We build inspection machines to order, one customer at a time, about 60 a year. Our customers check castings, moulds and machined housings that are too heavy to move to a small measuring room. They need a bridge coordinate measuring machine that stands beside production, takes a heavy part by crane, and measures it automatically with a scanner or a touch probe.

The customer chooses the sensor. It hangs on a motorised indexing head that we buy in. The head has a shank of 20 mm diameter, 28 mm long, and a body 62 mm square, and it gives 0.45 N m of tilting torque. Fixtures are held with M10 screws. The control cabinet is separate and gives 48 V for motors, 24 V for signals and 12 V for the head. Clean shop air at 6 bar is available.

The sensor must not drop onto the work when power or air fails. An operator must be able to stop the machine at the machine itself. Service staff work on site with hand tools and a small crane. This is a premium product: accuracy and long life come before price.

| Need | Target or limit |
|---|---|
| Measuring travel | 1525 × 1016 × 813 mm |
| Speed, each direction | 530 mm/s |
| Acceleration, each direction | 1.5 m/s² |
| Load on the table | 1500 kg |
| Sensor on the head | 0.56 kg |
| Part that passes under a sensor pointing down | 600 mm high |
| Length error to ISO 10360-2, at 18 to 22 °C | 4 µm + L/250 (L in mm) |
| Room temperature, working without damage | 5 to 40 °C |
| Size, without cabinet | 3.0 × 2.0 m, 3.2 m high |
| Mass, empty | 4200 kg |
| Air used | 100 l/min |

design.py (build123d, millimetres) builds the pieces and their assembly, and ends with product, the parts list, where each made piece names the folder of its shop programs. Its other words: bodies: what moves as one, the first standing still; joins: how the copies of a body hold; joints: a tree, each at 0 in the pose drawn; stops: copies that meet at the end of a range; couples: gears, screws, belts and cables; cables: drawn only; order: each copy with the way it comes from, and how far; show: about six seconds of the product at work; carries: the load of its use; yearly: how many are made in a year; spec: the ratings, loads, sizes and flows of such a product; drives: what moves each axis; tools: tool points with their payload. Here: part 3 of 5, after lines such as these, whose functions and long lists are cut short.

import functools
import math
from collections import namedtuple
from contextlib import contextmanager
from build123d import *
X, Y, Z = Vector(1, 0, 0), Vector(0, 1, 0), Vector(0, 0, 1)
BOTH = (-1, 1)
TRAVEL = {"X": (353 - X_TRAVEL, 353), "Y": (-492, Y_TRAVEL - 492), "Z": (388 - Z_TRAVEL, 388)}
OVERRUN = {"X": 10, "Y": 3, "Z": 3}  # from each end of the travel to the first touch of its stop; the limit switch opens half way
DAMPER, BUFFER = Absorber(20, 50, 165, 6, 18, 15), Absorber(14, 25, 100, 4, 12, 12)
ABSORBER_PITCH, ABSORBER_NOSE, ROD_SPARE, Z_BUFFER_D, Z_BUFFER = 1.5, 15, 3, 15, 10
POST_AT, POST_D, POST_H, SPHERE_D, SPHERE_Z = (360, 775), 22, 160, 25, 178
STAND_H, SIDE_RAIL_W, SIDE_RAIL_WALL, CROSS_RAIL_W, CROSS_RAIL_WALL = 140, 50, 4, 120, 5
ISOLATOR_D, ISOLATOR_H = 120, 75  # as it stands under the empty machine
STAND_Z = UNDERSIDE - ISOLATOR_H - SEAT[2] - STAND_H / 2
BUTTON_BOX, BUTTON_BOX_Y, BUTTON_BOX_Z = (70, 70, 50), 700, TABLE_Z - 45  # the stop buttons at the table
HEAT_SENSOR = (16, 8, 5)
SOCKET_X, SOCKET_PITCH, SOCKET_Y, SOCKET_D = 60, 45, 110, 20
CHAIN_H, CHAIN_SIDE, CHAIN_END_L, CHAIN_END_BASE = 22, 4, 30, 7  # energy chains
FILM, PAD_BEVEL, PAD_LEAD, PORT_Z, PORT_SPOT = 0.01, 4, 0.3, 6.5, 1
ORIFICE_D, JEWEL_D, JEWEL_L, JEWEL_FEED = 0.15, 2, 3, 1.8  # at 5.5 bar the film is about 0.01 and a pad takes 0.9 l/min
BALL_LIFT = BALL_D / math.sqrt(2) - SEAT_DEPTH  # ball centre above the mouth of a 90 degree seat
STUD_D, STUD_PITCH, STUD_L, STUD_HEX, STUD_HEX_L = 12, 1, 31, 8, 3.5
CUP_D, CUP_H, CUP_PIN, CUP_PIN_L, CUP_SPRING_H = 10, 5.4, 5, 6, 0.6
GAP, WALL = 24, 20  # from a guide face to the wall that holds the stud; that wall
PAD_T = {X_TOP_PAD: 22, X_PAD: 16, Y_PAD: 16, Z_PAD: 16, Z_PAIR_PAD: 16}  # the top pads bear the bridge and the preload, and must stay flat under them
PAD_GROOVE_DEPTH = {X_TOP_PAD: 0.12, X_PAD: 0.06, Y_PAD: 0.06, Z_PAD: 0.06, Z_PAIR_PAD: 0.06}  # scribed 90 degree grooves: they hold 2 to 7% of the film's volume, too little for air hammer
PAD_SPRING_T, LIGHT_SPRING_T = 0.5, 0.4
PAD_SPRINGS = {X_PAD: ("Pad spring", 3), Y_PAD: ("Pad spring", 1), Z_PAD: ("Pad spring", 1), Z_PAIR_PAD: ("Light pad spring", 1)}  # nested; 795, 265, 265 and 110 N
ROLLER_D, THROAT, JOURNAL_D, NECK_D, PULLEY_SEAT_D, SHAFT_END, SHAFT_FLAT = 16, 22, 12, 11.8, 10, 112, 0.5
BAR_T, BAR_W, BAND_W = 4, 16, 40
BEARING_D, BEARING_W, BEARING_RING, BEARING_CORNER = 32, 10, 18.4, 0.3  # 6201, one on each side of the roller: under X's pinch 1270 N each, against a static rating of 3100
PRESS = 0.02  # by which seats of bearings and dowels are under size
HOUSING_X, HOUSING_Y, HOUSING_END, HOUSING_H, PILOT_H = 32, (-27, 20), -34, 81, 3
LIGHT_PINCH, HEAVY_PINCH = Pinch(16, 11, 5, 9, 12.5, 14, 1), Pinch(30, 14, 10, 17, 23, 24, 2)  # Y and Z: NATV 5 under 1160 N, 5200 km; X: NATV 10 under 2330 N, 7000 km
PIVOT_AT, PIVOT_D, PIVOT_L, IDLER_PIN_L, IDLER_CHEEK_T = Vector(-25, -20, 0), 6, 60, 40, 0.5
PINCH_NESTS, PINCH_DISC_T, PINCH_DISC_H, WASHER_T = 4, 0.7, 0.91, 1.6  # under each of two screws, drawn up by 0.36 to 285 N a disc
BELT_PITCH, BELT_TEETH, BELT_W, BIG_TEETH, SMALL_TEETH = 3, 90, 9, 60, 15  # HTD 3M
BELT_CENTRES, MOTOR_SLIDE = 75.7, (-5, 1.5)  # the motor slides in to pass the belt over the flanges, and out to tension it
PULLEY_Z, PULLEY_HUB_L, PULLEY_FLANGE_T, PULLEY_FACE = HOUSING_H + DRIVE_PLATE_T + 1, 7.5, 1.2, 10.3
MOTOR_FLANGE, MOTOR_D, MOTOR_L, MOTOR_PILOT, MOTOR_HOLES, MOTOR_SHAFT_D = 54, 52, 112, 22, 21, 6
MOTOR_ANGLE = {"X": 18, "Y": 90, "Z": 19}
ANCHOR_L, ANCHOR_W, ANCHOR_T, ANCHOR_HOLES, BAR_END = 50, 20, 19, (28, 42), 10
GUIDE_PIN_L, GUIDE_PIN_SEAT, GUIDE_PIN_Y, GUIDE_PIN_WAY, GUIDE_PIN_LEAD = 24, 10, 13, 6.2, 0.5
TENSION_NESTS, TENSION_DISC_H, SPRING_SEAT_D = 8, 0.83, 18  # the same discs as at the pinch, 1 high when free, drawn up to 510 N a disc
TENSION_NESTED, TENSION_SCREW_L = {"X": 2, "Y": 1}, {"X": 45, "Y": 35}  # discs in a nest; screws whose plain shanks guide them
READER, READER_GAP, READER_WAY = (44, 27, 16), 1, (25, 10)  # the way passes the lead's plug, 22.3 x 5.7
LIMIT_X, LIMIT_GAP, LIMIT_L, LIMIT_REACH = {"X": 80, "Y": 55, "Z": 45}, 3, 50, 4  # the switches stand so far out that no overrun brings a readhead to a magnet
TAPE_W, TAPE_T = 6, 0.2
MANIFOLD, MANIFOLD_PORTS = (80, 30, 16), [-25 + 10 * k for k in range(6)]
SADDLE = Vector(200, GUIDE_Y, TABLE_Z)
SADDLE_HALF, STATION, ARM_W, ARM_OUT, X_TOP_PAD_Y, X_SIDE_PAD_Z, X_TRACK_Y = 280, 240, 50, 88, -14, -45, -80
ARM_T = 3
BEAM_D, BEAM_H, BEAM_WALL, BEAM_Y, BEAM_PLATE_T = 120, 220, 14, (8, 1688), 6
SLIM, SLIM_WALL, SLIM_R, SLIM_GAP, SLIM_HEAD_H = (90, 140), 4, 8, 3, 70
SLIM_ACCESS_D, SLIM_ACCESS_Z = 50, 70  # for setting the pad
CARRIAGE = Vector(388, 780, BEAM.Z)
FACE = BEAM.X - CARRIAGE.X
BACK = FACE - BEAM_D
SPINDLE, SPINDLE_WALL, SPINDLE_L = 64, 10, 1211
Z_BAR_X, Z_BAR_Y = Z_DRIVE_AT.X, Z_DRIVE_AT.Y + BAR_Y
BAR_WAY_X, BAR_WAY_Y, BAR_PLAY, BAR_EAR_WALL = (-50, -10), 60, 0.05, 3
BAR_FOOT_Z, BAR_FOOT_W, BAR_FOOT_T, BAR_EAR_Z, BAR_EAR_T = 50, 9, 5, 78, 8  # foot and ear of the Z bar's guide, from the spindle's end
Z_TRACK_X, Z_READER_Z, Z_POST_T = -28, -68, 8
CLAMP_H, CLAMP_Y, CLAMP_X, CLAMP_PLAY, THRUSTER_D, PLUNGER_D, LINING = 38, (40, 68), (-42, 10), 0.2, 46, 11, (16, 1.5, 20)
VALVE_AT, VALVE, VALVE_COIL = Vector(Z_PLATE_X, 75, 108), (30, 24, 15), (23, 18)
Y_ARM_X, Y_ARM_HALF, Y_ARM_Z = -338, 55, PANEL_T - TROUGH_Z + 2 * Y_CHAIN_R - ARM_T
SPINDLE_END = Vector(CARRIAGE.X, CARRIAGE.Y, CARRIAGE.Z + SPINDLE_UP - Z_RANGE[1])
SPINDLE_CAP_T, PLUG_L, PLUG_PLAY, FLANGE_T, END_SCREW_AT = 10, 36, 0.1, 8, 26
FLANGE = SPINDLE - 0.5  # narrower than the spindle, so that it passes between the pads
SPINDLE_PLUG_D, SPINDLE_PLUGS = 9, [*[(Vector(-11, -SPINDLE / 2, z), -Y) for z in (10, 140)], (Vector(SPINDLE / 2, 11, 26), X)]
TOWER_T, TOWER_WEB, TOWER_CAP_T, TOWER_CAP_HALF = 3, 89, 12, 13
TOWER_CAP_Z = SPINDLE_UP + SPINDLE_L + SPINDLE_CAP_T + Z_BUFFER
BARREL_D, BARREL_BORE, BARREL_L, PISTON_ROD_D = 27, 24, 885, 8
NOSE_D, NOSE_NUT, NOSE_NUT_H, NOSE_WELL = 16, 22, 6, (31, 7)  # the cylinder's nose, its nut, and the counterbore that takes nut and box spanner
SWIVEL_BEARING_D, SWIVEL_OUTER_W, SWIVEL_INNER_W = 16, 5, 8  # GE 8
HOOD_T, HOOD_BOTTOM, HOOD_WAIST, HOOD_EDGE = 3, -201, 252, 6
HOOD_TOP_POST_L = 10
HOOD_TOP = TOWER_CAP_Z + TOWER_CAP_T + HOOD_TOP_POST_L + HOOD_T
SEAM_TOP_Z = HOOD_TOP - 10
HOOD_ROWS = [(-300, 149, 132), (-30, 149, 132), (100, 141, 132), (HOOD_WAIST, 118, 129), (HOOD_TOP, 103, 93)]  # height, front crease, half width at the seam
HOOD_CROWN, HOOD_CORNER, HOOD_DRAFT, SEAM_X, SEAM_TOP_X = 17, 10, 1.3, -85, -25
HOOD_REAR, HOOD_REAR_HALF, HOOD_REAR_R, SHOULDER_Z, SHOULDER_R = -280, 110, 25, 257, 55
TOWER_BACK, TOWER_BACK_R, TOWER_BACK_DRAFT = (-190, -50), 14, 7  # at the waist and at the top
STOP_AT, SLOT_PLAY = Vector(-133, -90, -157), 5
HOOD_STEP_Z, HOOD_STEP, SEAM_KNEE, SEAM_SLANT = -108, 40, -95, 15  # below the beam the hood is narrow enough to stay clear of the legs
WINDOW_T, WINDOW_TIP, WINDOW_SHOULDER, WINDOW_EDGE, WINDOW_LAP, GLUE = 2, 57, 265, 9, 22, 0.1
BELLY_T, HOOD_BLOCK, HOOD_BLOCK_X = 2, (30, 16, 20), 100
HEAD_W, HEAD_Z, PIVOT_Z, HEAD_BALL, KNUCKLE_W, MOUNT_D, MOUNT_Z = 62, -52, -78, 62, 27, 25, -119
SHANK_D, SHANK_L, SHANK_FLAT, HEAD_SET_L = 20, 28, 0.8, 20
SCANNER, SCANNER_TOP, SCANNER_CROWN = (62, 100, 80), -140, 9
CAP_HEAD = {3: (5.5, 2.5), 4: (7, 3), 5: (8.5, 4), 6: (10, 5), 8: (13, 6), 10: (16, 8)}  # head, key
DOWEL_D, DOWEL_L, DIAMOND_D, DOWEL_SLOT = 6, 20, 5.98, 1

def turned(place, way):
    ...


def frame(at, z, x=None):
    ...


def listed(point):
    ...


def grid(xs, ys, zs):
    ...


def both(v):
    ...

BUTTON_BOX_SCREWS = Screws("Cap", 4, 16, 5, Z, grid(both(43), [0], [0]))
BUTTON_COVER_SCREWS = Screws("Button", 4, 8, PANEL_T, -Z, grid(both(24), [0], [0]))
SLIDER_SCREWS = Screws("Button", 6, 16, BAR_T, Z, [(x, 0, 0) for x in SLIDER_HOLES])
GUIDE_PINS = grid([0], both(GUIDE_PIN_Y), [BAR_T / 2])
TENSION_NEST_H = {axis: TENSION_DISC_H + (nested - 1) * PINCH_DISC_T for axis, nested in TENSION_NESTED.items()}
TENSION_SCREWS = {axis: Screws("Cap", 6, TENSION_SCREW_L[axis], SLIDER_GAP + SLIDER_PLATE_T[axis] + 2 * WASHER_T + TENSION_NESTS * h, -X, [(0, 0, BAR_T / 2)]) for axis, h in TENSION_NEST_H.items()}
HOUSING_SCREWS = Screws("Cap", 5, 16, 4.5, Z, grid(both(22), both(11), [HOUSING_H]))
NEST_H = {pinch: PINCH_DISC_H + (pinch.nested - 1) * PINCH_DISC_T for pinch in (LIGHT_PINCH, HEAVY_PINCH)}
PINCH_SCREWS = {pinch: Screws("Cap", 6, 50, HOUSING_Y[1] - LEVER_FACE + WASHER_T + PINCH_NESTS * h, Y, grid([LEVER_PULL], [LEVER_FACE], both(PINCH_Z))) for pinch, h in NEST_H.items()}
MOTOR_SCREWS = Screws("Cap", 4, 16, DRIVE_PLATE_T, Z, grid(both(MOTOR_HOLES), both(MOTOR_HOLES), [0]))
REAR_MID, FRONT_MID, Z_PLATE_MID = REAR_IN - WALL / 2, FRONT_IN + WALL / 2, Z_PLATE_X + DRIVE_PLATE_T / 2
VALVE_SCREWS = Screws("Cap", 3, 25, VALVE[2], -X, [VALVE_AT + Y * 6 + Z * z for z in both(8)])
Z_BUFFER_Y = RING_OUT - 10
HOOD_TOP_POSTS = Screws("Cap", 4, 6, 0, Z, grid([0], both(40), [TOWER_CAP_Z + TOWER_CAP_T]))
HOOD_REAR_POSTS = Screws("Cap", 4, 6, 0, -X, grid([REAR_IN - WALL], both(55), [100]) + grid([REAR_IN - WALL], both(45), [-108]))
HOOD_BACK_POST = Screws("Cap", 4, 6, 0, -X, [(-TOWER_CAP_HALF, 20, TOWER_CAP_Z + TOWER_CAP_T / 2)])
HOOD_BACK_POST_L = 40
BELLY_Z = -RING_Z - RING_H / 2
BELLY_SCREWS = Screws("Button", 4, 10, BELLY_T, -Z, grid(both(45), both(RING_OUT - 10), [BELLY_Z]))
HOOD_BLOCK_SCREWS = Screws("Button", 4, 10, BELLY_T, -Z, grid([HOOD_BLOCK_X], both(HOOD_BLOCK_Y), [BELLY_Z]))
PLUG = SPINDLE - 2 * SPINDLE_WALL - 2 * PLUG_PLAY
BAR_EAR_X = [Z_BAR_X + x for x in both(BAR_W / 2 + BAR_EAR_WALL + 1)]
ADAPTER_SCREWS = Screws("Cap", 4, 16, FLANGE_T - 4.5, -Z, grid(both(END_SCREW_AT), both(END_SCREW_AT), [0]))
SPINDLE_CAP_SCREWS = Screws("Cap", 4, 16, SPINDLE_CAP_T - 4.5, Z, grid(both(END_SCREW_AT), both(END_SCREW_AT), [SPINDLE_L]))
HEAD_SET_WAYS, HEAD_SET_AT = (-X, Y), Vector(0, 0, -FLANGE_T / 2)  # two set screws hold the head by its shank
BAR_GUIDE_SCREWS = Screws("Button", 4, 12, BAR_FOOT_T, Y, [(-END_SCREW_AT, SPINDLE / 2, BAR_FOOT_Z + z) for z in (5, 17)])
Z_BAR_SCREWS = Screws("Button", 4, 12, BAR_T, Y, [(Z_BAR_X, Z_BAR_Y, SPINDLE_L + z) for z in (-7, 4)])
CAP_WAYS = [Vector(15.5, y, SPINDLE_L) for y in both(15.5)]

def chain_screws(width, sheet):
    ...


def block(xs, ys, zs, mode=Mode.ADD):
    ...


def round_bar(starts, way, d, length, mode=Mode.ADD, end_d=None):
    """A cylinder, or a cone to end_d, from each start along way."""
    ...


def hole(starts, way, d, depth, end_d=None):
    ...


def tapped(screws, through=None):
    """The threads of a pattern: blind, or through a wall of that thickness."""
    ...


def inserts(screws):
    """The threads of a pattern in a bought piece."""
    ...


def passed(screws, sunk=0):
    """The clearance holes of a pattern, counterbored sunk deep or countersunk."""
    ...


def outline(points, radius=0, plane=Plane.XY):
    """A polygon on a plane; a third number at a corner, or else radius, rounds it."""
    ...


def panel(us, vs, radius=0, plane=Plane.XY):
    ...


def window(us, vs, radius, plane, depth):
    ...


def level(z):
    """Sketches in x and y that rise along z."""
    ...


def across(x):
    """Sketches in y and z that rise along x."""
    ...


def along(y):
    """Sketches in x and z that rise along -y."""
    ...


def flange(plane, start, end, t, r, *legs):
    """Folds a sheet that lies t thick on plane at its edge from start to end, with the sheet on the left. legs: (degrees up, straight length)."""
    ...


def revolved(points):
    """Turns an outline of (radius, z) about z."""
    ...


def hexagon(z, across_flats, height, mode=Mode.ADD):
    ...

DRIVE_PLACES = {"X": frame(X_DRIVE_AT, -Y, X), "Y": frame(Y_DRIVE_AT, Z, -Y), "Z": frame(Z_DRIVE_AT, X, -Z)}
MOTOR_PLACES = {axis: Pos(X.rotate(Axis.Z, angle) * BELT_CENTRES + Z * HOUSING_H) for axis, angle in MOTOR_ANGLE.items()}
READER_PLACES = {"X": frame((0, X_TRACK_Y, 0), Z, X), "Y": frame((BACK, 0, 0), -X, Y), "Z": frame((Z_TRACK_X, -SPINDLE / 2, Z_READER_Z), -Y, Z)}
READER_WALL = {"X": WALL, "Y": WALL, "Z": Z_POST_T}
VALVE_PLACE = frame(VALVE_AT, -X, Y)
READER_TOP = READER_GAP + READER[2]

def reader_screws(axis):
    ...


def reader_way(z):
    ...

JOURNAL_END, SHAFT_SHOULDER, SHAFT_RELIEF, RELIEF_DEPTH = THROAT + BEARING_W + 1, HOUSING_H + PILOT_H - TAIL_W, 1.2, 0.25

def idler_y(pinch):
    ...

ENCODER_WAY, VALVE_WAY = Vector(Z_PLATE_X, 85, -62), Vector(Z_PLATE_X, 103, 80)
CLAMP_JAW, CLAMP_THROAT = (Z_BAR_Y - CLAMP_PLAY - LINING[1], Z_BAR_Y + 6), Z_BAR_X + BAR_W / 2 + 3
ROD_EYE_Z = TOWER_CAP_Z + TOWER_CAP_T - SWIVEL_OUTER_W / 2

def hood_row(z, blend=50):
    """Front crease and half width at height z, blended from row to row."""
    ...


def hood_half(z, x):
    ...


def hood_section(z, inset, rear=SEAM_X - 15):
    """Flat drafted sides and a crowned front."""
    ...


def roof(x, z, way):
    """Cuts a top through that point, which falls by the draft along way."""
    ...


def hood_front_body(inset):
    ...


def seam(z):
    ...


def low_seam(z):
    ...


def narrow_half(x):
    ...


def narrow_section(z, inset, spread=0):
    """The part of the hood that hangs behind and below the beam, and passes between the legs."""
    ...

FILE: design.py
def back_section(z, inset):
    """The back of the hood's tall part."""
    rear = TOWER_BACK[0] + (TOWER_BACK[1] - TOWER_BACK[0]) * (z - HOOD_WAIST) / (HOOD_TOP - HOOD_WAIST) + inset
    widest = HOOD_ROWS[-2][2] + (HOOD_ROWS[-1][2] - HOOD_ROWS[-2][2]) * (z - HOOD_WAIST) / (HOOD_TOP - HOOD_WAIST) - inset
    half = [widest - (seam(z) - SEAM_X) * math.tan(math.radians(HOOD_DRAFT)) + (x - seam(z)) * math.tan(math.radians(TOWER_BACK_DRAFT)) for x in (rear, SEAM_TOP_X + 15)]
    r = TOWER_BACK_R - inset
    return outline([(rear, -half[0], r), (SEAM_TOP_X + 15, -half[1]), (SEAM_TOP_X + 15, half[1]), (rear, half[0], r)], 0, level(z))


HOOD_BACK_X = -TOWER_CAP_HALF - HOOD_BACK_POST_L - HOOD_T


@functools.cache
def hood_rear_body(inset):
    """A box with a round shoulder behind the beam, narrower below it, and the back of the tall part."""
    front, rear, top = SEAM_TOP_X + 15, HOOD_REAR + inset, SHOULDER_Z - inset
    wide, narrow = [HOOD_REAR_HALF + (HOOD_ROWS[0][2] - HOOD_REAR_HALF) * (x - HOOD_REAR) / (SEAM_X - HOOD_REAR) - inset for x in (front, rear)]
    with BuildPart() as body:
        extrude(outline([(rear, -narrow), (front, -wide), (front, wide), (rear, narrow)], 0, level(HOOD_BOTTOM - 20)), top - HOOD_BOTTOM + 40)
        roof(TOWER_BACK[0], top, -1)
        fillet(body.edges().group_by(Axis.X)[0].sort_by(Axis.Z)[-1], SHOULDER_R - inset)
        fillet([e for e in body.edges() if abs(e.center().Y) > 50 and e.center().X < front - 1 and e.center().Z > HOOD_BOTTOM], HOOD_REAR_R - inset)
        with BuildPart(mode=Mode.INTERSECT):
            step, spread = HOOD_STEP_Z + inset * math.tan(math.radians(HOOD_STEP / 2)), 50
            wide_z = step + spread / math.tan(math.radians(HOOD_STEP))
            loft([narrow_section(z, inset, by) for z, by in ((HOOD_BOTTOM - 20, 0), (step, 0), (wide_z, spread), (top + 20, spread))], ruled=True)
        with BuildPart() as back:
            loft([back_section(z, inset) for z in (SHOULDER_Z - HOOD_REAR_R - 15, HOOD_TOP + 10)], ruled=True)
            roof(SEAM_TOP_X, HOOD_TOP - inset + 0.5, -1)
            fillet([e for e in back.edges() if e.center().Z > HOOD_TOP - 20 and e.center().X < front - 1], HOOD_EDGE - inset)
        boss = HOOD_BACK_POST.faces[0]
        round_bar([(HOOD_BACK_X + inset, boss.Y, boss.Z)], X, 16 - inset, 8, end_d=32 - inset)
    return body.part


SLOT_Z = BEAM_H / 2 + SLOT_PLAY
BAND_NOTCH = (FACE + ANCHOR_T + BAR_T + 3, BAND_W / 2 + 3)
FRONT_TRIM = [(low_seam(HOOD_BOTTOM), HOOD_BOTTOM), (SEAM_X, SEAM_KNEE), (SEAM_X, -BAND_NOTCH[1]), (BAND_NOTCH[0], -BAND_NOTCH[1]), (BAND_NOTCH[0], BAND_NOTCH[1]), (SEAM_X, BAND_NOTCH[1]), (SEAM_X, HOOD_WAIST), (SEAM_TOP_X, SEAM_TOP_Z)]
BUFFER_NOTCH = (REAR_MID - BUFFER.d / 2 - 5, BUFFER.d / 2 + 6)
REAR_TRIM = [(low_seam(HOOD_BOTTOM), HOOD_BOTTOM), (low_seam(-SLOT_Z), -SLOT_Z), (BACK - SLOT_PLAY, -SLOT_Z, 6.5), (BACK - SLOT_PLAY, -BUFFER_NOTCH[1]), (BUFFER_NOTCH[0], -BUFFER_NOTCH[1], 8), (BUFFER_NOTCH[0], BUFFER_NOTCH[1], 8),
             (BACK - SLOT_PLAY, BUFFER_NOTCH[1]), (BACK - SLOT_PLAY, SLOT_Z, 6.5), (SEAM_X, SLOT_Z), (SEAM_X, HOOD_WAIST), (SEAM_TOP_X, SEAM_TOP_Z)]
STOP_OUT, STOP_HOLE = -Y.rotate(Axis.Z, -HOOD_DRAFT), 22.5
CABLE_SLOT = (both(Y_ARM_HALF + 3), (Y_ARM_Z - 3, Y_ARM_Z + 66))


def side_trim(points, far):
    """Keeps what lies between the trim line and x = far."""
    top = HOOD_TOP + 10
    extrude(outline([*points, (SEAM_TOP_X, top), (far, top), (far, HOOD_BOTTOM)], 0, along(200)), 400, mode=Mode.INTERSECT)


def window_outline(lap):
    """The dark window narrows to a point below; lap smaller all round, it is the opening behind it."""
    half = [hood_half(z, hood_row(z)[0]) - WINDOW_EDGE - lap for z in (WINDOW_SHOULDER, HOOD_TOP)]
    top, r = HOOD_TOP - HOOD_EDGE - 5 - lap, 2 + lap / 4
    side = [(half[0], WINDOW_SHOULDER + lap / 4, r), (half[1], top, r)]
    return [(0, WINDOW_TIP + 2 * lap, r), *side, *[(-y, z, r) for y, z, r in side[::-1]]]


def make_hood_front():
    with BuildPart() as shell:
        add(hood_front_body(0))
        side_trim(FRONT_TRIM, 300)
        add(hood_front_body(HOOD_T), mode=Mode.SUBTRACT)
        extrude(outline(window_outline(WINDOW_LAP), 0, across(80)), 100, mode=Mode.SUBTRACT)
        hole([p + Z * (HOOD_TOP_POST_L - 1) for p in HOOD_TOP_POSTS.faces], Z, 5.5, 10)
    return shell.part


def make_hood_rear():
    with BuildPart() as shell:
        add(hood_rear_body(0))
        side_trim(REAR_TRIM, -400)
        add(hood_rear_body(HOOD_T), mode=Mode.SUBTRACT)
        window(*CABLE_SLOT, 7, across(HOOD_REAR), HOOD_T)
        hole([p - X * 20 for p in HOOD_REAR_POSTS.faces] + [HOOD_BACK_POST.faces[0] - X * (HOOD_BACK_POST_L - 1)], -X, 5.5, 10)
        hole([STOP_AT + STOP_OUT], -STOP_OUT, STOP_HOLE, HOOD_T + 2)
    return shell.part


def make_hood_window():
    with BuildPart() as pane:
        extrude(outline(window_outline(0), 0, across(80)), 100)
        add(hood_front_body(-GLUE - WINDOW_T), mode=Mode.INTERSECT)
        add(hood_front_body(-GLUE), mode=Mode.SUBTRACT)
    return pane.part


def make_hood_block():
    """Glued into the front shell; takes a screw through the belly plate."""
    with BuildPart() as pad:
        block(both(HOOD_BLOCK[0] / 2), both(HOOD_BLOCK[1] / 2), (0, HOOD_BLOCK[2]))
        hole([(0, 0, 0)], Z, 4, HOOD_BLOCK[2])
    return pad.part


def make_belly_plate():
    """Two tabs close the step between the hood's shells"""
    with BuildPart() as plate:
        low, inset, rear = BELLY_Z - BELLY_T, HOOD_T + 1, round(low_seam(BELLY_Z)) + 2 * BELLY_T
        extrude(hood_section(low, inset, rear), BELLY_T, dir=Z)
        extrude(narrow_section(low, inset), BELLY_T)
        for s in BOTH:
            near, far = sorted((s * (narrow_half(rear) + 2), s * (hood_half(low, rear) - inset - 1)))
            flange(level(low), (rear, far), (rear, near), BELLY_T, BELLY_T, (90 - SEAM_SLANT, 80))
        half = SPINDLE / 2 + 3
        way = [(-half, -half), (half, -half), (half, half), (BAR_EAR_X[1] + 3, half), (BAR_EAR_X[1] + 3, BAR_WAY_Y), (BAR_EAR_X[0] - 3, BAR_WAY_Y), (BAR_EAR_X[0] - 3, half - 22), (-half, half - 22)]
        extrude(outline(way, 3, level(low)), BELLY_T, mode=Mode.SUBTRACT)
        for screws in (BELLY_SCREWS, HOOD_BLOCK_SCREWS):
            passed(screws)
    return plate.part


# ---------------------------------------------------------------- spindle
def make_spindle():
    """Its supplier bonds in the inserts for cap, adapter and bar guide and plugs the holes in its faces, and only then grinds and laps it."""
    with BuildPart() as spindle:
        extrude(panel(both(SPINDLE / 2), both(SPINDLE / 2), 1), SPINDLE_L)
        window(both(SPINDLE / 2 - SPINDLE_WALL), both(SPINDLE / 2 - SPINDLE_WALL), 3, Plane.XY, SPINDLE_L)
        for screws in (ADAPTER_SCREWS, SPINDLE_CAP_SCREWS, BAR_GUIDE_SCREWS):
            inserts(screws)
        for at, out in SPINDLE_PLUGS:
            hole([at], -out, SPINDLE_PLUG_D, SPINDLE_WALL)
    return spindle.part


def make_bar_guide():
    """Guides the end of the drive bar beside the spindle. It passes between the pads at the top of the stroke, and over the inner cover at the bottom"""
    with BuildPart() as bracket:
        s, (left, right), (rear, front) = SPINDLE / 2, BAR_EAR_X, [x - END_SCREW_AT for x in both(BAR_FOOT_W / 2)]
        neck, tip = Z_BAR_Y - BAR_EAR_WALL, Z_BAR_Y + BAR_T + BAR_EAR_WALL
        plan = [(rear, s), (front, s), (front, neck, 3), (right, neck), (right, tip, 3), (left, tip, 3), (left, neck, 3), (rear, neck, 3)]
        extrude(outline(plan, 0, level(BAR_EAR_Z)), BAR_EAR_T)
        block((rear, front), (s, s + BAR_FOOT_T), (BAR_FOOT_Z, BAR_EAR_Z))
        window((left + 2, right - 2), (Z_BAR_Y - BAR_PLAY, Z_BAR_Y + BAR_T + BAR_PLAY), 1.5, level(BAR_EAR_Z), BAR_EAR_T)
        passed(BAR_GUIDE_SCREWS)
    return bracket.part


def make_head_adapter():
    with BuildPart() as adapter:
        f = FLANGE / 2
        extrude(panel(both(f), both(f), 3, level(-FLANGE_T)), FLANGE_T)
        extrude(panel(both(PLUG / 2), both(PLUG / 2), 4), PLUG_L)
        hole([(0, 0, -FLANGE_T)], Z, SHANK_D, FLANGE_T + PLUG_L)
        for way in HEAD_SET_WAYS:
            hole([HEAD_SET_AT], way, 4, f)
        passed(ADAPTER_SCREWS, FLANGE_T - ADAPTER_SCREWS.grip)
    return adapter.part


CAP_PLUG_L = 14


def make_spindle_cap():
    """Screwed to the spindle, so that it lifts out with the counterbalance. It holds the drive bar, and its ears meet the buffers."""
    with BuildPart() as cap:
        s, ear, xs = SPINDLE / 2, Z_BUFFER_Y + 7, (Z_BAR_X - BAR_W / 2, Z_BAR_X + BAR_W / 2)
        plan = [(-s, -s, 3), (-9, -s, 5), (-9, -ear, 3), (9, -ear, 3), (9, -s, 5), (s, -s, 3), (s, s, 3), (9, s, 5), (9, ear, 3), (-9, ear, 3), (-9, Z_BAR_Y, 5), (xs[0], Z_BAR_Y), (xs[0], s - 10), (-s, s - 16, 5)]
        extrude(outline(plan, 0, level(SPINDLE_L)), SPINDLE_CAP_T)
        extrude(panel(both(PLUG / 2), both(PLUG / 2), 4, level(SPINDLE_L - CAP_PLUG_L)), CAP_PLUG_L)
        block(xs, (s + 1, Z_BAR_Y), (SPINDLE_L - CAP_PLUG_L, SPINDLE_L))
        for at, d in ((Vector(0, 0, SPINDLE_L), NOSE_D + 0.2), *[(p, 8) for p in CAP_WAYS]):
            hole([at - Z * CAP_PLUG_L], Z, d, CAP_PLUG_L + SPINDLE_CAP_T)
        hole([(0, 0, SPINDLE_L + SPINDLE_CAP_T)], -Z, *NOSE_WELL)
        tapped(Z_BAR_SCREWS)
        passed(SPINDLE_CAP_SCREWS, SPINDLE_CAP_T - SPINDLE_CAP_SCREWS.grip)
    return cap.part


# ---------------------------------------------------------------- bought parts
def make_screw(kind, d, length):
    with BuildPart() as screw:
        r, (head, key) = d / 2, CAP_HEAD[d]
        shank = [(0, -length), (0.8 * r, -length), (r, 0.2 * r - length)]
        if kind == "Cap":
            revolved([*shank, (r, 0), (head / 2, 0), (head / 2, 0.9 * d), (head / 2 - 0.1 * d, d), (0, d)])
            hexagon(0.45 * d, key, d, Mode.SUBTRACT)
        elif kind == "Button":
            with BuildSketch(Plane.XZ):
                with BuildLine():
                    Polyline((0.4 * d, 0.55 * d), (0, 0.55 * d), *shank, (r, 0), (0.95 * d, 0), (0.95 * d, 0.08 * d))
                    RadiusArc((0.95 * d, 0.08 * d), (0.4 * d, 0.55 * d), -1.1 * d)
                make_face()
            revolve(axis=Axis.Z)
            hexagon(0.2 * d, 0.62 * d, d, Mode.SUBTRACT)
        else:
            revolved([*shank, (r, -0.62 * d), (1.12 * d, 0), (0, 0)])
            hexagon(-0.45 * d, 0.62 * d, d, Mode.SUBTRACT)
    return screw.part


def make_set_screw(d, length):
    with BuildPart() as screw:
        revolved([(0, -length), (0.38 * d, -length), (d / 2, 0.12 * d - length), (d / 2, 0), (0, 0)])
        hexagon(-min(0.39 * length, 0.6 * d), d / 2, d, Mode.SUBTRACT)
    return screw.part


def make_nut(d, across_flats, height):
    with BuildPart() as nut:
        r, c = across_flats / 2, 0.062 * across_flats
        revolved([(d / 2, 0), (r, 0), (1.16 * r, c), (1.16 * r, height - c), (r, height), (d / 2, height)])
        hexagon(0, across_flats, height, Mode.INTERSECT)
    return nut.part


def make_turned(points):
    with BuildPart() as part:
        revolved(points)
    return part.part


def make_ring(bore, outside, low, high):
    return make_turned([(bore / 2, low), (outside / 2, low), (outside / 2, high), (bore / 2, high)])


def make_ball(d):
    with BuildPart() as ball:
        Sphere(d / 2)
    return ball.part


def make_dowel(d=DOWEL_D, length=DOWEL_L):
    r = d / 2
    return make_turned([(0, 0), (r - 0.6, 0), (r, 0.6), (r, length - 0.6), (r - 0.6, length), (0, length)])


def make_diamond_pin():
    """The second dowel of a pair: its head bears only on two lands, along x, and so forgives the pitch of the holes."""
    with BuildPart() as pin:
        r, head, end, tip = DOWEL_D / 2, DIAMOND_D / 2, DOWEL_L / 2, 4
        revolved([(0, -end), (r - 0.6, -end), (r, 0.6 - end), (r, 0), (head, 0), (head, end - 0.6), (head - 0.6, end), (0, end)])
        for s in BOTH:
            extrude(outline([(-tip, 0), (0, s * tip * math.tan(math.radians(30))), (tip, 0), (tip, s * tip), (-tip, s * tip)]), end, mode=Mode.SUBTRACT)
    return pin.part


def make_inner_ring(bore, outside, width):
    j, r, c = bore / 2, outside / 2, BEARING_CORNER
    return make_turned([(j + c, 0), (r, 0), (r, width), (j + c, width), (j, width - c), (j, c)])


def make_orifice():
    """Pressed in level with the floor of the grooves, so that it leaves no pocket."""
    return make_ring(ORIFICE_D, JEWEL_D + PRESS, 0, JEWEL_L)


def make_hole_plug(d):
    return make_turned([(0, -8), (d / 2, -8), (d / 2, 0), (d / 2 + 2, 0), (d / 2 + 1, 1), (0, 1)])


def make_access_plug():
    """Its skirt springs in, and the barb catches behind the leg's wall."""
    r, catch = SLIM_ACCESS_D / 2 - 0.1, -SLIM_WALL - 0.3
    return make_turned([(0, 0), (r - 1, 0), (r - 1, -10), (r - 0.4, -10), (r + 0.6, catch - 0.6), (r, catch), (r, 0), (r + 2, 0), (r + 1, 1), (0, 1)])


def make_absorber(unit):
    """z = 0 is the face that holds it. The rod is drawn out and in one with the body"""
    back, neck = ABSORBER_NOSE - unit.body, ABSORBER_NOSE + ROD_SPARE + unit.stroke
    r, rod, cap = unit.d / 2, unit.rod / 2, unit.cap_d / 2
    return make_turned([(0, back), (r, back), (r, ABSORBER_NOSE), (rod, ABSORBER_NOSE), (rod, neck), (cap, neck), (cap, neck + unit.cap_l), (0, neck + unit.cap_l)])


def make_chain_end(width):
    with BuildPart() as end:
        block(both(CHAIN_END_L / 2), both(width / 2), (0, CHAIN_H))
        block(both(CHAIN_END_L / 2), both(width / 2 - CHAIN_SIDE), (CHAIN_END_BASE, CHAIN_H), Mode.SUBTRACT)
        tapped(chain_screws(width, ARM_T), CHAIN_END_BASE)
    return end.part


def make_grommet():
    with BuildPart() as grommet:
        extrude(reader_way(READER_TOP), GAP + Z_POST_T - READER_TOP)
        hole([(0, 0, READER_TOP)], Z, 3.2, GAP + Z_POST_T - READER_TOP)
    return grommet.part


def make_disc_spring(outside, bore, t, height):
    """Drawn as loaded."""
    return make_turned([(outside / 2, 0), (outside / 2, t), (bore / 2, height), (bore / 2, height - t)])


def make_standoff(d, length, across_flats):
    with BuildPart() as post:
        hexagon(0, across_flats, length)
        round_bar([(0, 0, 0)], -Z, d, 6)
        hole([(0, 0, length)], -Z, d, min(length - 1, 9))
    return post.part


def make_buffer(d, length, stud, stud_length):
    with BuildPart() as buffer:
        revolved([(0, 0), (d / 2, 0), (d / 2, length - 2), (d / 2 - 2, length), (0, length)])
        round_bar([(0, 0, 0)], -Z, stud, stud_length)
    return buffer.part


FITTING_L, ELBOW_Z, ELBOW_L, FEED_Z, FEED_L = 12, 6, 10, 10, 20


def make_fitting():
    with BuildPart() as fitting:
        revolved([(1.2, -4), (2.5, -4), (2.5, 0), (4, 0), (4, FITTING_L), (2, FITTING_L), (2, 3), (1.2, 3)])
    return fitting.part


def make_elbow(thread_d, thread_l, body, height, reach, tube):
    with BuildPart() as elbow:
        round_bar([(0, 0, 0)], -Z, thread_d, thread_l)
        round_bar([(0, 0, 0)], Z, body, height + body / 2)
        round_bar([(0, 0, height)], X, body - 0.6, reach)
        hole([(0, 0, height)], -Z, tube - 2, height + thread_l)
        hole([(0, 0, height)], X, tube, reach)
    return elbow.part


def make_plug(d, length):
    with BuildPart() as plug:
        round_bar([(0, 0, 0)], -Z, d, length)
        hexagon(0, d + 2, 3)
    return plug.part


FOOT_H = 30
FOOT_STUD = STAND_Z - STAND_H / 2 + 25


def make_levelling_foot():
    return make_turned([(0, 0), (60, 0), (60, 8), (20, FOOT_H), (10, FOOT_H), (10, FOOT_STUD), (0, FOOT_STUD)])


def make_isolator():
    r, h = ISOLATOR_D / 2, ISOLATOR_H
    return make_turned([(0, -14), (8, -14), (8, 0), (r, 0), (r, 8), (r - 8, 20), (r - 8, h - 20), (r, h - 8), (r, h), (0, h)])


def make_air_unit():
    """Shut-off valve, water trap, filter, regulator with gauge and pressure switch on one bracket; z points away from the skirt."""
    with BuildPart() as unit:
        block(both(85), both(20), (0, 6))
        block(both(100), both(20), (6, 50))
        for x, length in ((-40, 95), (5, 85)):
            round_bar([(x, -20, 28)], -Y, 36, length)
        round_bar([(50, 20, 28)], Y, 32, 45)
        round_bar([(50, 0, 50)], Z, 40, 20)
        round_bar([(-80, 20, 28)], Y, 22, 18)
        block((66, 96), (-55, -20), (12, 44))
        for s in BOTH:
            round_bar([(s * 100, 0, 28)], s * X, 14, 16)
            hole([(s * 116, 0, 28)], -s * X, 8, 14)
        hole(grid(both(50), [0], [0]), Z, 5, 12)
    return unit.part


def make_socket():
    """Its flange is inside the trough; the cabinet's cable plugs in from below."""
    with BuildPart() as socket:
        revolved([(0, 18), (8, 18), (10, 4), (13, 4), (13, 0), (SOCKET_D / 2, 0), (SOCKET_D / 2, -18), (8, -18), (8, -8), (0, -8)])
    return socket.part


def make_air_union():
    r = SOCKET_D / 2
    return make_turned([(4, 18), (8, 18), (8, 4), (13, 4), (13, 0), (r, 0), (r, -18), (4, -18), (4, -4), (3, -4), (3, 4), (4, 4)])


def make_motor():
    """The flange's face is z = 0; the encoder is at the back."""
    with BuildPart() as motor:
        extrude(panel(both(MOTOR_FLANGE / 2), both(MOTOR_FLANGE / 2), 4, level(-10)), 10)
        revolved([(0, 2), (MOTOR_PILOT / 2, 2), (MOTOR_PILOT / 2, -1), (MOTOR_D / 2, -1), (MOTOR_D / 2, -88), (22, -88), (22, 2 - MOTOR_L), (20, -MOTOR_L), (0, -MOTOR_L)])
        hole([(0, 0, 2)], -Z, MOTOR_SHAFT_D + 0.1, 62)
        inserts(MOTOR_SCREWS)
    return motor.part


def make_motor_shaft():
    with BuildPart() as shaft:
        r = MOTOR_SHAFT_D / 2
        revolved([(0, -59.9), (r, -59.9), (r, 30.5), (r - 0.5, 31), (0, 31)])
        block((r - SHAFT_FLAT, r), both(r), (8, 31), Mode.SUBTRACT)
    return shaft.part


def pitch_radius(teeth):
    return teeth * BELT_PITCH / (2 * math.pi)


BELT_LAND, BELT_BACK, BELT_TOOTH = 0.38, 0.8, [(0.35, 1.15), (0.85, 0.6), (1, 0)]
BELT_LEAN = math.asin((pitch_radius(BIG_TEETH) - pitch_radius(SMALL_TEETH)) / BELT_CENTRES)
BELT_RUN = BELT_CENTRES * math.cos(BELT_LEAN)
BELT_Z = PULLEY_Z + PULLEY_HUB_L + PULLEY_FLANGE_T + PULLEY_FACE / 2


def make_pulley(teeth, bore, hub, flange_d, screw):
    """A groove and the set screw point along x."""
    with BuildPart() as pulley:
        r, low = pitch_radius(teeth) - BELT_LAND, PULLEY_HUB_L + PULLEY_FLANGE_T
        with BuildSketch(level(low)):
            Circle(r)
            with PolarLocations(r, teeth):
                Polygon((0.3, 1.05), (-0.7, 0.95), (-1.28, 0.45), (-1.28, -0.45), (-0.7, -0.95), (0.3, -1.05), align=None, mode=Mode.SUBTRACT)
        extrude(amount=PULLEY_FACE)
        round_bar([(0, 0, 0)], Z, hub, PULLEY_HUB_L)
        round_bar([(0, 0, PULLEY_HUB_L), (0, 0, low + PULLEY_FACE)], Z, flange_d, PULLEY_FLANGE_T)
        hole([(0, 0, 0)], Z, bore, 30)
        hole([(0, 0, PULLEY_HUB_L / 2)], X, screw, hub)
    return pulley.part


def on_belt(s, h):
    """The point s along the belt, clockwise from the top of the big pulley, and h outside the pitch line."""
    r1, r2, a = pitch_radius(BIG_TEETH), pitch_radius(SMALL_TEETH), BELT_LEAN
    if s < BELT_RUN:
        return (r1 + h) * math.sin(a) + s * math.cos(a), (r1 + h) * math.cos(a) - s * math.sin(a)
    s -= BELT_RUN
    if s < r2 * (math.pi - 2 * a):
        t = math.pi / 2 - a - s / r2
        return BELT_CENTRES + (r2 + h) * math.cos(t), (r2 + h) * math.sin(t)
    s -= r2 * (math.pi - 2 * a)
    if s < BELT_RUN:
        return BELT_CENTRES + (r2 + h) * math.sin(a) - s * math.cos(a), -(r2 + h) * math.cos(a) - s * math.sin(a)
    t = a - math.pi / 2 - (s - BELT_RUN) / r1
    return (r1 + h) * math.cos(t), (r1 + h) * math.sin(t)


def make_belt():
    tooth = [(-u, depth) for u, depth in BELT_TOOTH[::-1]] + BELT_TOOTH
    inside = [on_belt((k + 0.5) * BELT_PITCH + u, -BELT_LAND - depth) for k in range(BELT_TEETH) for u, depth in tooth]
    r1, r2 = [pitch_radius(n) + BELT_BACK for n in (BIG_TEETH, SMALL_TEETH)]
    a, b = on_belt(0, BELT_BACK), on_belt(BELT_RUN, BELT_BACK)
    with BuildPart() as belt:
        with BuildSketch():
            with BuildLine():
                Line(a, b)
                ThreePointArc(b, (BELT_CENTRES + r2, 0), (b[0], -b[1]))
                Line((b[0], -b[1]), (a[0], -a[1]))
                ThreePointArc((a[0], -a[1]), (-r1, 0), a)
            make_face()
            Polygon(*inside[::-1], align=None, mode=Mode.SUBTRACT)
        extrude(amount=BELT_W / 2, both=True)
    return belt.part


def make_track_roller(pinch):
    return make_ring(pinch.race + 0.05, pinch.d, -pinch.width / 2, pinch.width / 2)


def make_track_roller_ring(pinch):
    inside, outside = pinch.width / 2 + 0.05, pinch.width / 2 + IDLER_CHEEK_T
    half = [(pinch.pin / 2, outside), (pinch.cheek / 2, outside), (pinch.cheek / 2, inside), (pinch.race / 2, inside)]
    return make_turned(half + [(r, -z) for r, z in half[::-1]])


def make_readhead():
    with BuildPart() as head:
        extrude(panel(both(READER[0] / 2), both(READER[1] / 2), 3, level(READER_GAP)), READER[2])
        hole(grid(both(16), [0], [READER_TOP]), -Z, 3, 11)
    return head.part


def magnets(axis, reader, way=1):
    """Where they lie along a scale whose readhead now stands at reader, and moves that way with the axis."""
    return sorted(reader + way * (end + s * (OVERRUN[axis] / 2 + LIMIT_X[axis] + LIMIT_REACH)) for s, end in zip(BOTH, TRAVEL[axis]))


MAGNETS = {"X": magnets("X", SADDLE.X), "Y": magnets("Y", CARRIAGE.Y), "Z": magnets("Z", CARRIAGE.Z + Z_READER_Z - SPINDLE_END.Z, -1)}
SCALE_X, SCALE_Y = [(MAGNETS[axis][0] - 6, MAGNETS[axis][1] + 6) for axis in "XY"]
SCALE_Z = (15, MAGNETS["Z"][1] + 6)


def make_scale(span):
    with BuildPart() as tape:
        block(span, both(TAPE_W / 2), (0, TAPE_T))
    return tape.part


def make_regulator():
    with BuildPart() as regulator:
        extrude(panel(both(20), both(18), 3), 34)
        round_bar([(0, 0, 34)], Z, 26, 22)
        hole(grid(both(12), [0], [0]), Z, 4, 9)
        hole([(0, 18, 22)], -Y, 4, 10)
        hole([(20, 0, 22)], -X, 4, 10)
    return regulator.part


VALVE_IN, VALVE_OUT = Vector(-VALVE[0] / 2, 0, VALVE[2] / 2), Vector(-5, 0, VALVE[2])
VALVE_LEAD = Vector(VALVE_WAY.Y - VALVE_AT.Y, VALVE_COIL[1] / 2, VALVE[2] / 2)

def make_brake_valve():
    """Feeds the clamp while its coil is live, and vents it when it is dead; z points away from the plate."""
    with BuildPart() as valve:
        block(both(VALVE[0] / 2), both(VALVE[1] / 2), (0, VALVE[2]))
        block((VALVE[0] / 2, VALVE[0] / 2 + VALVE_COIL[0]), both(VALVE_COIL[1] / 2), (0, VALVE[2]))
        hole([VALVE_IN], X, 4, 6)
        hole([VALVE_OUT], -Z, 4, 6)
        hole([(VALVE_OUT.X, VALVE[1] / 2, VALVE[2] / 2)], -Y, 3, 6)  # vent
        passed(VALVE_SCREWS.seen(VALVE_PLACE))
    return valve.part


CLAMP_NOSE = CLAMP_Y[1] - CLAMP_JAW[1]


def make_clamp_cylinder():
    bore, r = PLUNGER_D / 2 + 0.05, THRUSTER_D / 2
    return make_turned([(bore, -CLAMP_NOSE), (8, -CLAMP_NOSE), (8, 0), (r, 0), (r, 32), (2, 32), (2, 22), (0, 22), (0, 12), (bore, 12)])


def make_clamp_plunger():
    """Drawn released."""
    return make_ring(0, PLUNGER_D, Z_BAR_Y + BAR_T + CLAMP_PLAY - CLAMP_Y[1], 12)


def make_brake_lining():
    with BuildPart() as lining:
        block(both(LINING[0] / 2), (0, LINING[1]), both(LINING[2] / 2))
    return lining.part


BARREL_PORT = Vector(CAP_WAYS[0].X, CAP_WAYS[0].Y, -14)


def make_barrel():
    """The nose passes through the spindle's cap from below, and its nut holds it with the port under the way; z = 0 is its shoulder."""
    with BuildPart() as barrel:
        r, rod, nose = BARREL_D / 2, PISTON_ROD_D / 2 + 0.05, CAP_PLUG_L + SPINDLE_CAP_T
        round_bar([BARREL_PORT], -Z, 8, 18)
        round_bar([BARREL_PORT - Z * 13], Y - X, 6, 9.3)
        hole([BARREL_PORT], -Z, 4, 8)
        revolved([(0, -BARREL_L), (r, -BARREL_L), (r, 0), (NOSE_D / 2, 0), (NOSE_D / 2, nose), (rod, nose), (rod, -20), (BARREL_BORE / 2, -20), (BARREL_BORE / 2, 8 - BARREL_L), (0, 8 - BARREL_L)])
        hole([(0, 0, -BARREL_L)], Z, 5, 8)  # breather
    return barrel.part


def make_swivel_bearing():
    bore, inner, outer = PISTON_ROD_D / 2, SWIVEL_INNER_W / 2, SWIVEL_OUTER_W / 2
    half = [(bore, inner), (5.1, inner), (6, outer), (SWIVEL_BEARING_D / 2, outer)]
    return make_turned(half + [(r, -z) for r, z in half[::-1]])


def make_piston_rod():
    """z = 0 is the middle of its swivel bearing."""
    low = TOWER_CAP_Z - Z_BUFFER - SPINDLE_CAP_T - CAP_PLUG_L - BARREL_L + 20 - ROD_EYE_Z
    piston = BARREL_BORE / 2 - 0.05
    return make_turned([(0, low), (piston, low), (piston, low + 16), (PISTON_ROD_D / 2, low + 16), (PISTON_ROD_D / 2, 10), (0, 10)])


def make_stop_button():
    """z = 0 is the panel's outside. A flat head, which stays 30 from the slim leg at the end of the travel, and 2 with the buffer bottomed.
    Head, collar and contact block are drawn in one"""
    with BuildPart() as button:
        with BuildSketch(Plane.XZ):
            with BuildLine():
                Polyline((0, 20), (0, -42), (11, -42), (11, 0), (15, 0), (15, 5), (12, 7), (12, 10), (21, 10), (21, 14))
                RadiusArc((21, 14), (0, 20), -40)
            make_face()
        revolve(axis=Axis.Z)
    return button.part


BUTTON_THREAD_L = 15


def make_button_box():
    """z = 0 is its back; the lead plugs in from below. The nut that holds the button is drawn as a thread"""
    with BuildPart() as box:
        (width, height, depth) = BUTTON_BOX
        extrude(panel(both(width / 2), both(height / 2), 6), depth)
        block(both(50), both(9), (0, BUTTON_BOX_SCREWS.grip))
        round_bar([(0, -height / 2, 20)], -Y, 12, 14)
        hole([(0, 0, depth)], -Z, 22, BUTTON_THREAD_L)
        hole([(0, 0, depth - BUTTON_THREAD_L)], -Z, 22.5, 28.5)
        passed(BUTTON_BOX_SCREWS)
        inserts(BUTTON_COVER_SCREWS)
    return box.part


def make_temperature_sensor():
    """Glued on by z = 0; its lead leaves along x."""
    with BuildPart() as sensor:
        block(both(HEAT_SENSOR[0] / 2), both(HEAT_SENSOR[1] / 2), (0, HEAT_SENSOR[2]))
    return sensor.part


def make_sphere():
    with BuildPart() as sphere:
        top = SPHERE_Z - POST_H
        round_bar([(0, 0, -8)], Z, 6, 8)
        round_bar([(0, 0, 0)], Z, 8, top)
        with Locations((0, 0, top)):
            Sphere(SPHERE_D / 2)
    return sphere.part


SWIVEL_D, SWIVEL_IN = 44, 12


def make_head_body():
    with BuildPart() as body:
        extrude(panel(both(HEAD_W / 2), both(HEAD_W / 2), 0, level(HEAD_Z)), -FLANGE_T - HEAD_Z)
        revolve(outline([(0, HEAD_Z), (27, HEAD_Z), (38, HEAD_Z + 12), (38, -FLANGE_T - 9), (30, -FLANGE_T), (0, -FLANGE_T)], 0, Plane.XZ), Axis.Z, mode=Mode.INTERSECT)
        hole([(0, 0, HEAD_Z)], Z, SWIVEL_D + 0.1, SWIVEL_IN)
        round_bar([(0, 0, -FLANGE_T)], Z, SHANK_D - 0.02, SHANK_L)
        for way in HEAD_SET_WAYS:
            hole([HEAD_SET_AT + way * (SHANK_D / 2 - SHANK_FLAT)], way, 5, 2)  # seats for the set screws
        hole([(0, 0, SHANK_L - FLANGE_T)], -Z, 12, SHANK_L + 10)  # socket
        round_bar([(HEAD_W / 2, 0, -30)], X, 5, 1)  # lamp
    return body.part


def make_head_swivel():
    with BuildPart() as swivel:
        with Locations((0, 0, PIVOT_Z)):
            Sphere(HEAD_BALL / 2)
        block(both(40), both(40), (HEAD_Z - 0.3, 0), Mode.SUBTRACT)
        round_bar([(0, 0, HEAD_Z - 4)], Z, SWIVEL_D, SWIVEL_IN + 3.95)
        half, r = KNUCKLE_W / 2 + 0.05, HEAD_BALL / 2
        slot = [(-MOUNT_D / 2 - 1, PIVOT_Z), (-MOUNT_D / 2 - 1, PIVOT_Z - 40), (40, PIVOT_Z - 40), (40, HEAD_Z - 0.2), (r - 9, HEAD_Z - 4.5), (0, PIVOT_Z + MOUNT_D / 2 + 1)]
        extrude(outline(slot, 0, along(half)), 2 * half, mode=Mode.SUBTRACT)
        hole([(0, -half, PIVOT_Z)], Y, 40.1, 2 * half)
        hole([(0, -half - 6, PIVOT_Z)], Y, 12.1, 2 * half + 12)
    return swivel.part


def make_head_knuckle():
    with BuildPart() as knuckle:
        round_bar([(0, -KNUCKLE_W / 2, PIVOT_Z)], Y, 40, KNUCKLE_W)
        round_bar([(0, -KNUCKLE_W / 2 - 5, PIVOT_Z)], Y, 12, KNUCKLE_W + 10)
        round_bar([(0, 0, PIVOT_Z)], -Z, MOUNT_D, PIVOT_Z - MOUNT_Z)
        hole([(0, 0, MOUNT_Z)], Z, 16, 12)
    return knuckle.part


SCANNER_X, SCANNER_LOW = both(SCANNER[0] / 2), SCANNER_TOP - SCANNER[2]


def make_scanner():
    with BuildPart() as scanner:
        half = SCANNER[1] / 2
        side = [(-half, SCANNER_TOP - 6, 6), (-half, SCANNER_LOW + 18, 6), (half - 30, SCANNER_LOW, 8), (half, SCANNER_LOW + 12, 8), (half, SCANNER_TOP - 8, 8), (20, SCANNER_TOP, 20), (-20, SCANNER_TOP, 20)]
        extrude(outline(side, 0, across(SCANNER_X[0])), SCANNER[0])
        fillet(scanner.edges().group_by(Axis.X)[0], 4)
        round_bar([(0, 0, SCANNER_TOP)], Z, MOUNT_D, MOUNT_Z - SCANNER_TOP)
        round_bar([(0, 0, MOUNT_Z)], Z, 16, 10)
        window((SCANNER_X[0] + 10, SCANNER_X[1] - 10), (8 - half, 12), 5, level(SCANNER_LOW), 20)  # for laser and camera
    return scanner.part


def make_scanner_cover():
    with BuildPart() as cover:
        half = SCANNER[1] / 2 - 2
        with BuildSketch(level(SCANNER_LOW)):
            with BuildLine():
                ThreePointArc((SCANNER_X[1] + 3, -half), (SCANNER_X[1] + 3 + SCANNER_CROWN, 0), (SCANNER_X[1] + 3, half))
                Polyline((SCANNER_X[1] + 3, half), (SCANNER_X[1], half), (SCANNER_X[1], -half), (SCANNER_X[1] + 3, -half))
            make_face()
        extrude(amount=SCANNER[2])
        side = [(-half, SCANNER_TOP - 7, 6), (-half, SCANNER_LOW + 24, 10), (half, SCANNER_LOW + 14, 14), (half, SCANNER_TOP - 12, 14), (0, SCANNER_TOP - 3, 60)]
        extrude(outline(side, 0, across(SCANNER_X[1])), 20, mode=Mode.INTERSECT)
    return cover.part


# ---------------------------------------------------------------- where each copy goes, in the order of assembly
PLACES, BODIES, JOINS, STEPS, SCREW_SIZES, DRIVE_PARTS = {}, {"frame": []}, [], [[]], {}, {}


class Fitter:
    """Places copies on a link, in the coordinates of a datum, and notes the step that brings them."""

    def __init__(self, body, datum=Location()):
        self.body, self.datum = body, datum

    def at(self, place=Location(), body=None):
        return Fitter(body or self.body, self.datum * place)

    def copy(self, piece, place=Location()):
        PLACES.setdefault(piece, []).append(self.datum * place)
        name = f"{piece}-{len(PLACES[piece])}"
        BODIES.setdefault(self.body, []).append(name)
        return name

    def step(self, names, way=None, travel=0, **how):
        if isinstance(way, list):
            how["path"] = [listed(turned(self.datum, move)) for move in way]
        elif way is not None:
            how.update({"from": listed(turned(self.datum, way)), "travel": travel})
        STEPS[-1].append({"put": names, **how})
        return names

    def put(self, piece, way=None, travel=0, place=Location(), **how):
        return self.step([self.copy(piece, place)], way, travel, **how)[0]

    def put_all(self, piece, way, travel, places):
        return self.step([self.copy(piece, place) for place in places], way, travel)

    def screw(self, *patterns):
        for screws in patterns:
            SCREW_SIZES[screws.piece] = (screws.kind, screws.d, screws.length)
            self.put_all(screws.piece, screws.out, screws.length + (12 if screws.kind == "Cap" else 1), [frame(p, screws.out) for p in screws.seats])

    @contextmanager
    def group(self, name, way=None, travel=0):
        STEPS.append([])
        yield
        steps = STEPS.pop()
        STEPS[-1].append({"group": name, "steps": steps})
        self.step(["@" + name], way, travel)

    def point(self, p):
        return (self.datum * Pos(p)).position


def join(a, b, how):
    JOINS.append([a, b, how])


def pin_pair(link, plate, faces, into, way, travel):
    """A dowel and a diamond pin, one behind the other in y, pressed into the plate; they reach along into."""
    for piece, place in (("Dowel", Pos(faces[0] - Z * DOWEL_L / 2)), ("Diamond pin", frame(faces[1], into, X))):
        join(link.put(piece, way, travel, place), plate, "press")


def port_place(pad):
    d, face, out, port, elbow, _ = pad
    return frame(face + out * (FILM + PORT_Z) + port * (d / 2 - PORT_SPOT), port, elbow)


def seat_ball(link, pad, travel):
    link.put("Ball", pad[2], travel, Pos(pad[1] + pad[2] * (FILM + PAD_T[pad[0]] + BALL_LIFT)))


def lay_pad(link, pad, way, travel):
    """Along the guide, into the gap that setting blocks keep open. Ball and stud follow, and only then is the film set."""
    d, face, out, port, elbow, _ = pad
    with link.group(f"pad {len(PLACES.get('Orifice', [])) + 1}", way, travel):
        disc = link.put(f"Air pad {d}", place=frame(face + out * FILM, out, port))
        join(link.put("Orifice", -out, 5, frame(face + out * (FILM + PAD_GROOVE_DEPTH[d]), out, port)), disc, "press")
        link.put("Pad elbow" if elbow else "Tube fitting", port, 6, port_place(pad))


def set_stud(link, pad, travel=STUD_L):
    """Cup and disc spring where the pad is the preloaded one of its pair, then stud and lock nut."""
    d, face, out, port, _, sprung = pad
    tip = FILM + PAD_T[d] + 2 * BALL_LIFT
    if sprung:
        spring, count = PAD_SPRINGS[d]
        link.put("Spring cup", out, travel, frame(face + out * tip, out, port))
        for k in range(count):
            link.put(spring, out, travel, frame(face + out * (tip + CUP_H + k * PAD_SPRING_T), out, port))
        tip += CUP_H + CUP_SPRING_H + (count - 1) * PAD_SPRING_T
    link.put("Spring stud" if sprung else "Pad stud", out, travel, frame(face + out * tip, out, port))
    link.put("Lock nut", out, travel - STUD_L + 12, frame(face + out * (GAP + WALL), out, port))


def set_pads(link, pads):
    for pad in pads:
        seat_ball(link, pad, STUD_L + 5)
        set_stud(link, pad)


def press_bearing(unit, roller, housing, kind, z, way, travel=0):
    outer, inner = unit.step([unit.copy(f"{kind} outer ring", Pos(0, 0, z)), roller.copy(f"{kind} inner ring", Pos(0, 0, z))], way, travel)
    join(outer, housing, "press")
    return inner


def build_drive(link, axis):
    """Roller, pinch lever, motor and belt on the drive plate that is there. The pinch screws stay slack, and the nip open, until the bar is in."""
    unit, pinch = link.at(DRIVE_PLACES[axis]), HEAVY_PINCH if axis == "X" else LIGHT_PINCH
    lever, ring, wheel, pin = [f"X {name.lower()}" if axis == "X" else name for name in ("Pinch lever", "Track roller ring", "Track roller", "Roller pin")]
    turn, tangent = MOTOR_ANGLE[axis], 90 - math.degrees(BELT_LEAN)
    first = (math.ceil(BELT_RUN / BELT_PITCH - 0.5) + 0.5) * BELT_PITCH - BELT_RUN
    roller = unit.at(Rot(0, 0, turn + tangent + 180 / BIG_TEETH), f"{axis} roller")
    rotor = unit.at(MOTOR_PLACES[axis] * Rot(0, 0, turn + tangent - math.degrees(first / pitch_radius(SMALL_TEETH))), f"{axis} rotor")
    nip = Pos(0, idler_y(pinch), 0)
    idler, motor = unit.at(nip, f"{axis} idler"), unit.at(MOTOR_PLACES[axis])
    with unit.group(f"{axis} roller unit", -Z, 35):
        housing = unit.put("Drive housing")
        rings = [press_bearing(unit, roller, housing, "Bearing", THROAT, [-Z * (THROAT + BEARING_W / 2), Y * 40])]
        shaft = roller.put("Roller shaft", -Z, SHAFT_END - HOUSING_END + 2)
        rings.append(press_bearing(unit, roller, housing, "Bearing", -THROAT - BEARING_W, -Z, 18))
        rings.append(press_bearing(unit, roller, housing, "Tail bearing", SHAFT_SHOULDER, Z, SHAFT_END - SHAFT_SHOULDER + 2))
        for inner in rings:
            join(inner, shaft, "press")
        with unit.group(f"{axis} lever", -Y, 30):
            lever = unit.put(lever)
            _, wheel = unit.step([unit.copy(ring, nip), idler.copy(wheel)], -Y, pinch.d + 2)
            join(unit.put(pin, -Z, IDLER_PIN_L + 4, nip * Pos(0, 0, -IDLER_PIN_L / 2)), lever, "press")
        join(unit.put("Pivot pin", -Z, PIVOT_L + 6, Pos(PIVOT_AT - Z * PIVOT_L / 2)), housing, "press")
        seats = [p - Y * PINCH_NESTS * NEST_H[pinch] for p in PINCH_SCREWS[pinch].seats]
        unit.put_all("Washer", Y, 10, [frame(p - Y * WASHER_T, Y) for p in seats])
        for k in range(PINCH_NESTS):  # nest against nest, the small edges on washer and head
            rim, way = Y * NEST_H[pinch] * (k + 1 - k % 2), Y if k % 2 else -Y
            for n in sorted(range(pinch.nested), reverse=k % 2 == 0):
                unit.put_all("Pinch spring", Y, 10, [frame(p + rim + way * PINCH_DISC_T * n, way) for p in seats])
        unit.screw(PINCH_SCREWS[pinch])
    unit.screw(HOUSING_SCREWS)
    case, spindle = unit.step([motor.copy("Servo motor"), rotor.copy("Motor shaft")], -Z, 35)
    motor.screw(MOTOR_SCREWS)
    roller.put("Pulley spacer", Z, 30, Pos(0, 0, HOUSING_H + PILOT_H))
    pulleys = []
    for wheel_on, size, z, d, length, screw in ((roller, "Big", PULLEY_Z, PULLEY_SEAT_D, 10, "M5x10"), (rotor, "Small", PULLEY_Z - HOUSING_H, MOTOR_SHAFT_D, 4, "M3x4")):
        pulleys.append(wheel_on.put(f"{size} pulley", Z, 25, Pos(0, 0, z)))
        wheel_on.put(f"Set screw {screw}", X, length + 4, frame((d / 2 - SHAFT_FLAT + length, 0, z + PULLEY_HUB_L / 2), X))
    belt = unit.put("Belt", place=Pos(0, 0, BELT_Z) * Rot(0, 0, turn), in_place="wound")  # laid on with the motor slid in along its slots
    DRIVE_PARTS[axis] = dict(on=link.body, shaft=shaft, wheel=wheel, motor=[case, spindle], pulleys=pulleys, belt=belt, axis=listed(turned(unit.datum, Z)),
                             at={"roller": roller.point((0, 0, 0)), "rotor": rotor.point((0, 0, 0)), "idler": idler.point((0, 0, 0))})


def fit_slider(slider, axis, way, travel):
    with slider.group(f"{axis} sliding anchor", way, travel):
        anchor = slider.put("Sliding anchor")
        for pin in slider.put_all("Guide pin", -X, GUIDE_PIN_SEAT + 2, [frame(p + X * GUIDE_PIN_SEAT, -X) for p in GUIDE_PINS]):
            join(pin, anchor, "press")
    slider.screw(SLIDER_SCREWS)


def stretch_bar(slider, axis):
    """Discs and pins are greased. The screw goes in with thread locker, until the stack between its washers is as long as drawn."""
    screw, h = TENSION_SCREWS[axis], TENSION_NEST_H[axis]
    top = screw.seats[0] + X * WASHER_T
    with slider.group(f"{axis} tension screw", -X, screw.length):
        slider.screw(screw)
        slider.put("Large washer", X, screw.length, frame(top, -X))
        for k in range(TENSION_NESTS):  # nest against nest, the large edges on the washers
            rim, way = top + X * h * (k + k % 2), -X if k % 2 else X
            for n in sorted(range(TENSION_NESTED[axis]), reverse=k % 2 == 1):
                slider.put("Anchor spring", X, screw.length, frame(rim + way * PINCH_DISC_T * n, way))
        slider.put("Large washer", X, screw.length, frame(top + X * TENSION_NESTS * h, X))


def fit_reader(link, axis):
    unit = link.at(READER_PLACES[axis])
    spacer = unit.put("Reader spacer", -Z, 10)
    unit.put("Readhead", -Z, 10)
    unit.screw(reader_screws(axis))
    join(unit.put("Lead grommet", Z, 30), spacer, "press")
    unit.put_all("Limit switch", Z, LIMIT_L, [Pos(x, 0, LIMIT_GAP) for x in both(LIMIT_X[axis])])
    unit.put_all("Switch nut", Z, LIMIT_L, [Pos(x, 0, GAP + READER_WALL[axis]) for x in both(LIMIT_X[axis])])


SCALE_PLACES = {"X": Pos(0, X_TRACK_Y, 0), "Y": frame((-BEAM_D, 0, 0), -X, Y), "Z": frame((Z_TRACK_X, -SPINDLE / 2, 0), -Y, Z)}


def fit_scale(link, axis, guide):
    join(link.at(SCALE_PLACES[axis]).put(f"{axis} scale", Z, 3), guide, "glue")


def fit_magnets(link, axis):
    """One on the tape at each end. The controller brakes inside the travel; these trip the drive of an axis that has left it, before it meets its stop."""
    for magnet in link.at(SCALE_PLACES[axis]).put_all("Limit magnet", Z, 4, [Pos(x, 0, TAPE_T) for x in MAGNETS[axis]]):
        join(magnet, f"{axis} scale-1", "glue")


def outlet(side, k):
    return frame((MANIFOLD_PORTS[k], side * MANIFOLD[1] / 2, MANIFOLD[2] / 2), side * Y)


def feed(side, way):
    return frame((side * MANIFOLD[0] / 2, 0, MANIFOLD[2] / 2), side * X, way)


OUTLETS = {"X": {-1: (0, 3, 5), 1: (0, 3, 4, 5)}, "Y": {-1: (0, 2, 3, 4, 5), 1: (0, 1, 3, 5)}, "Z": {-1: range(6), 1: range(6)}}
FEEDS = {"X": {-1: Z, 1: Z}, "Y": {-1: Z, 1: Z}, "Z": {-1: -Y}}
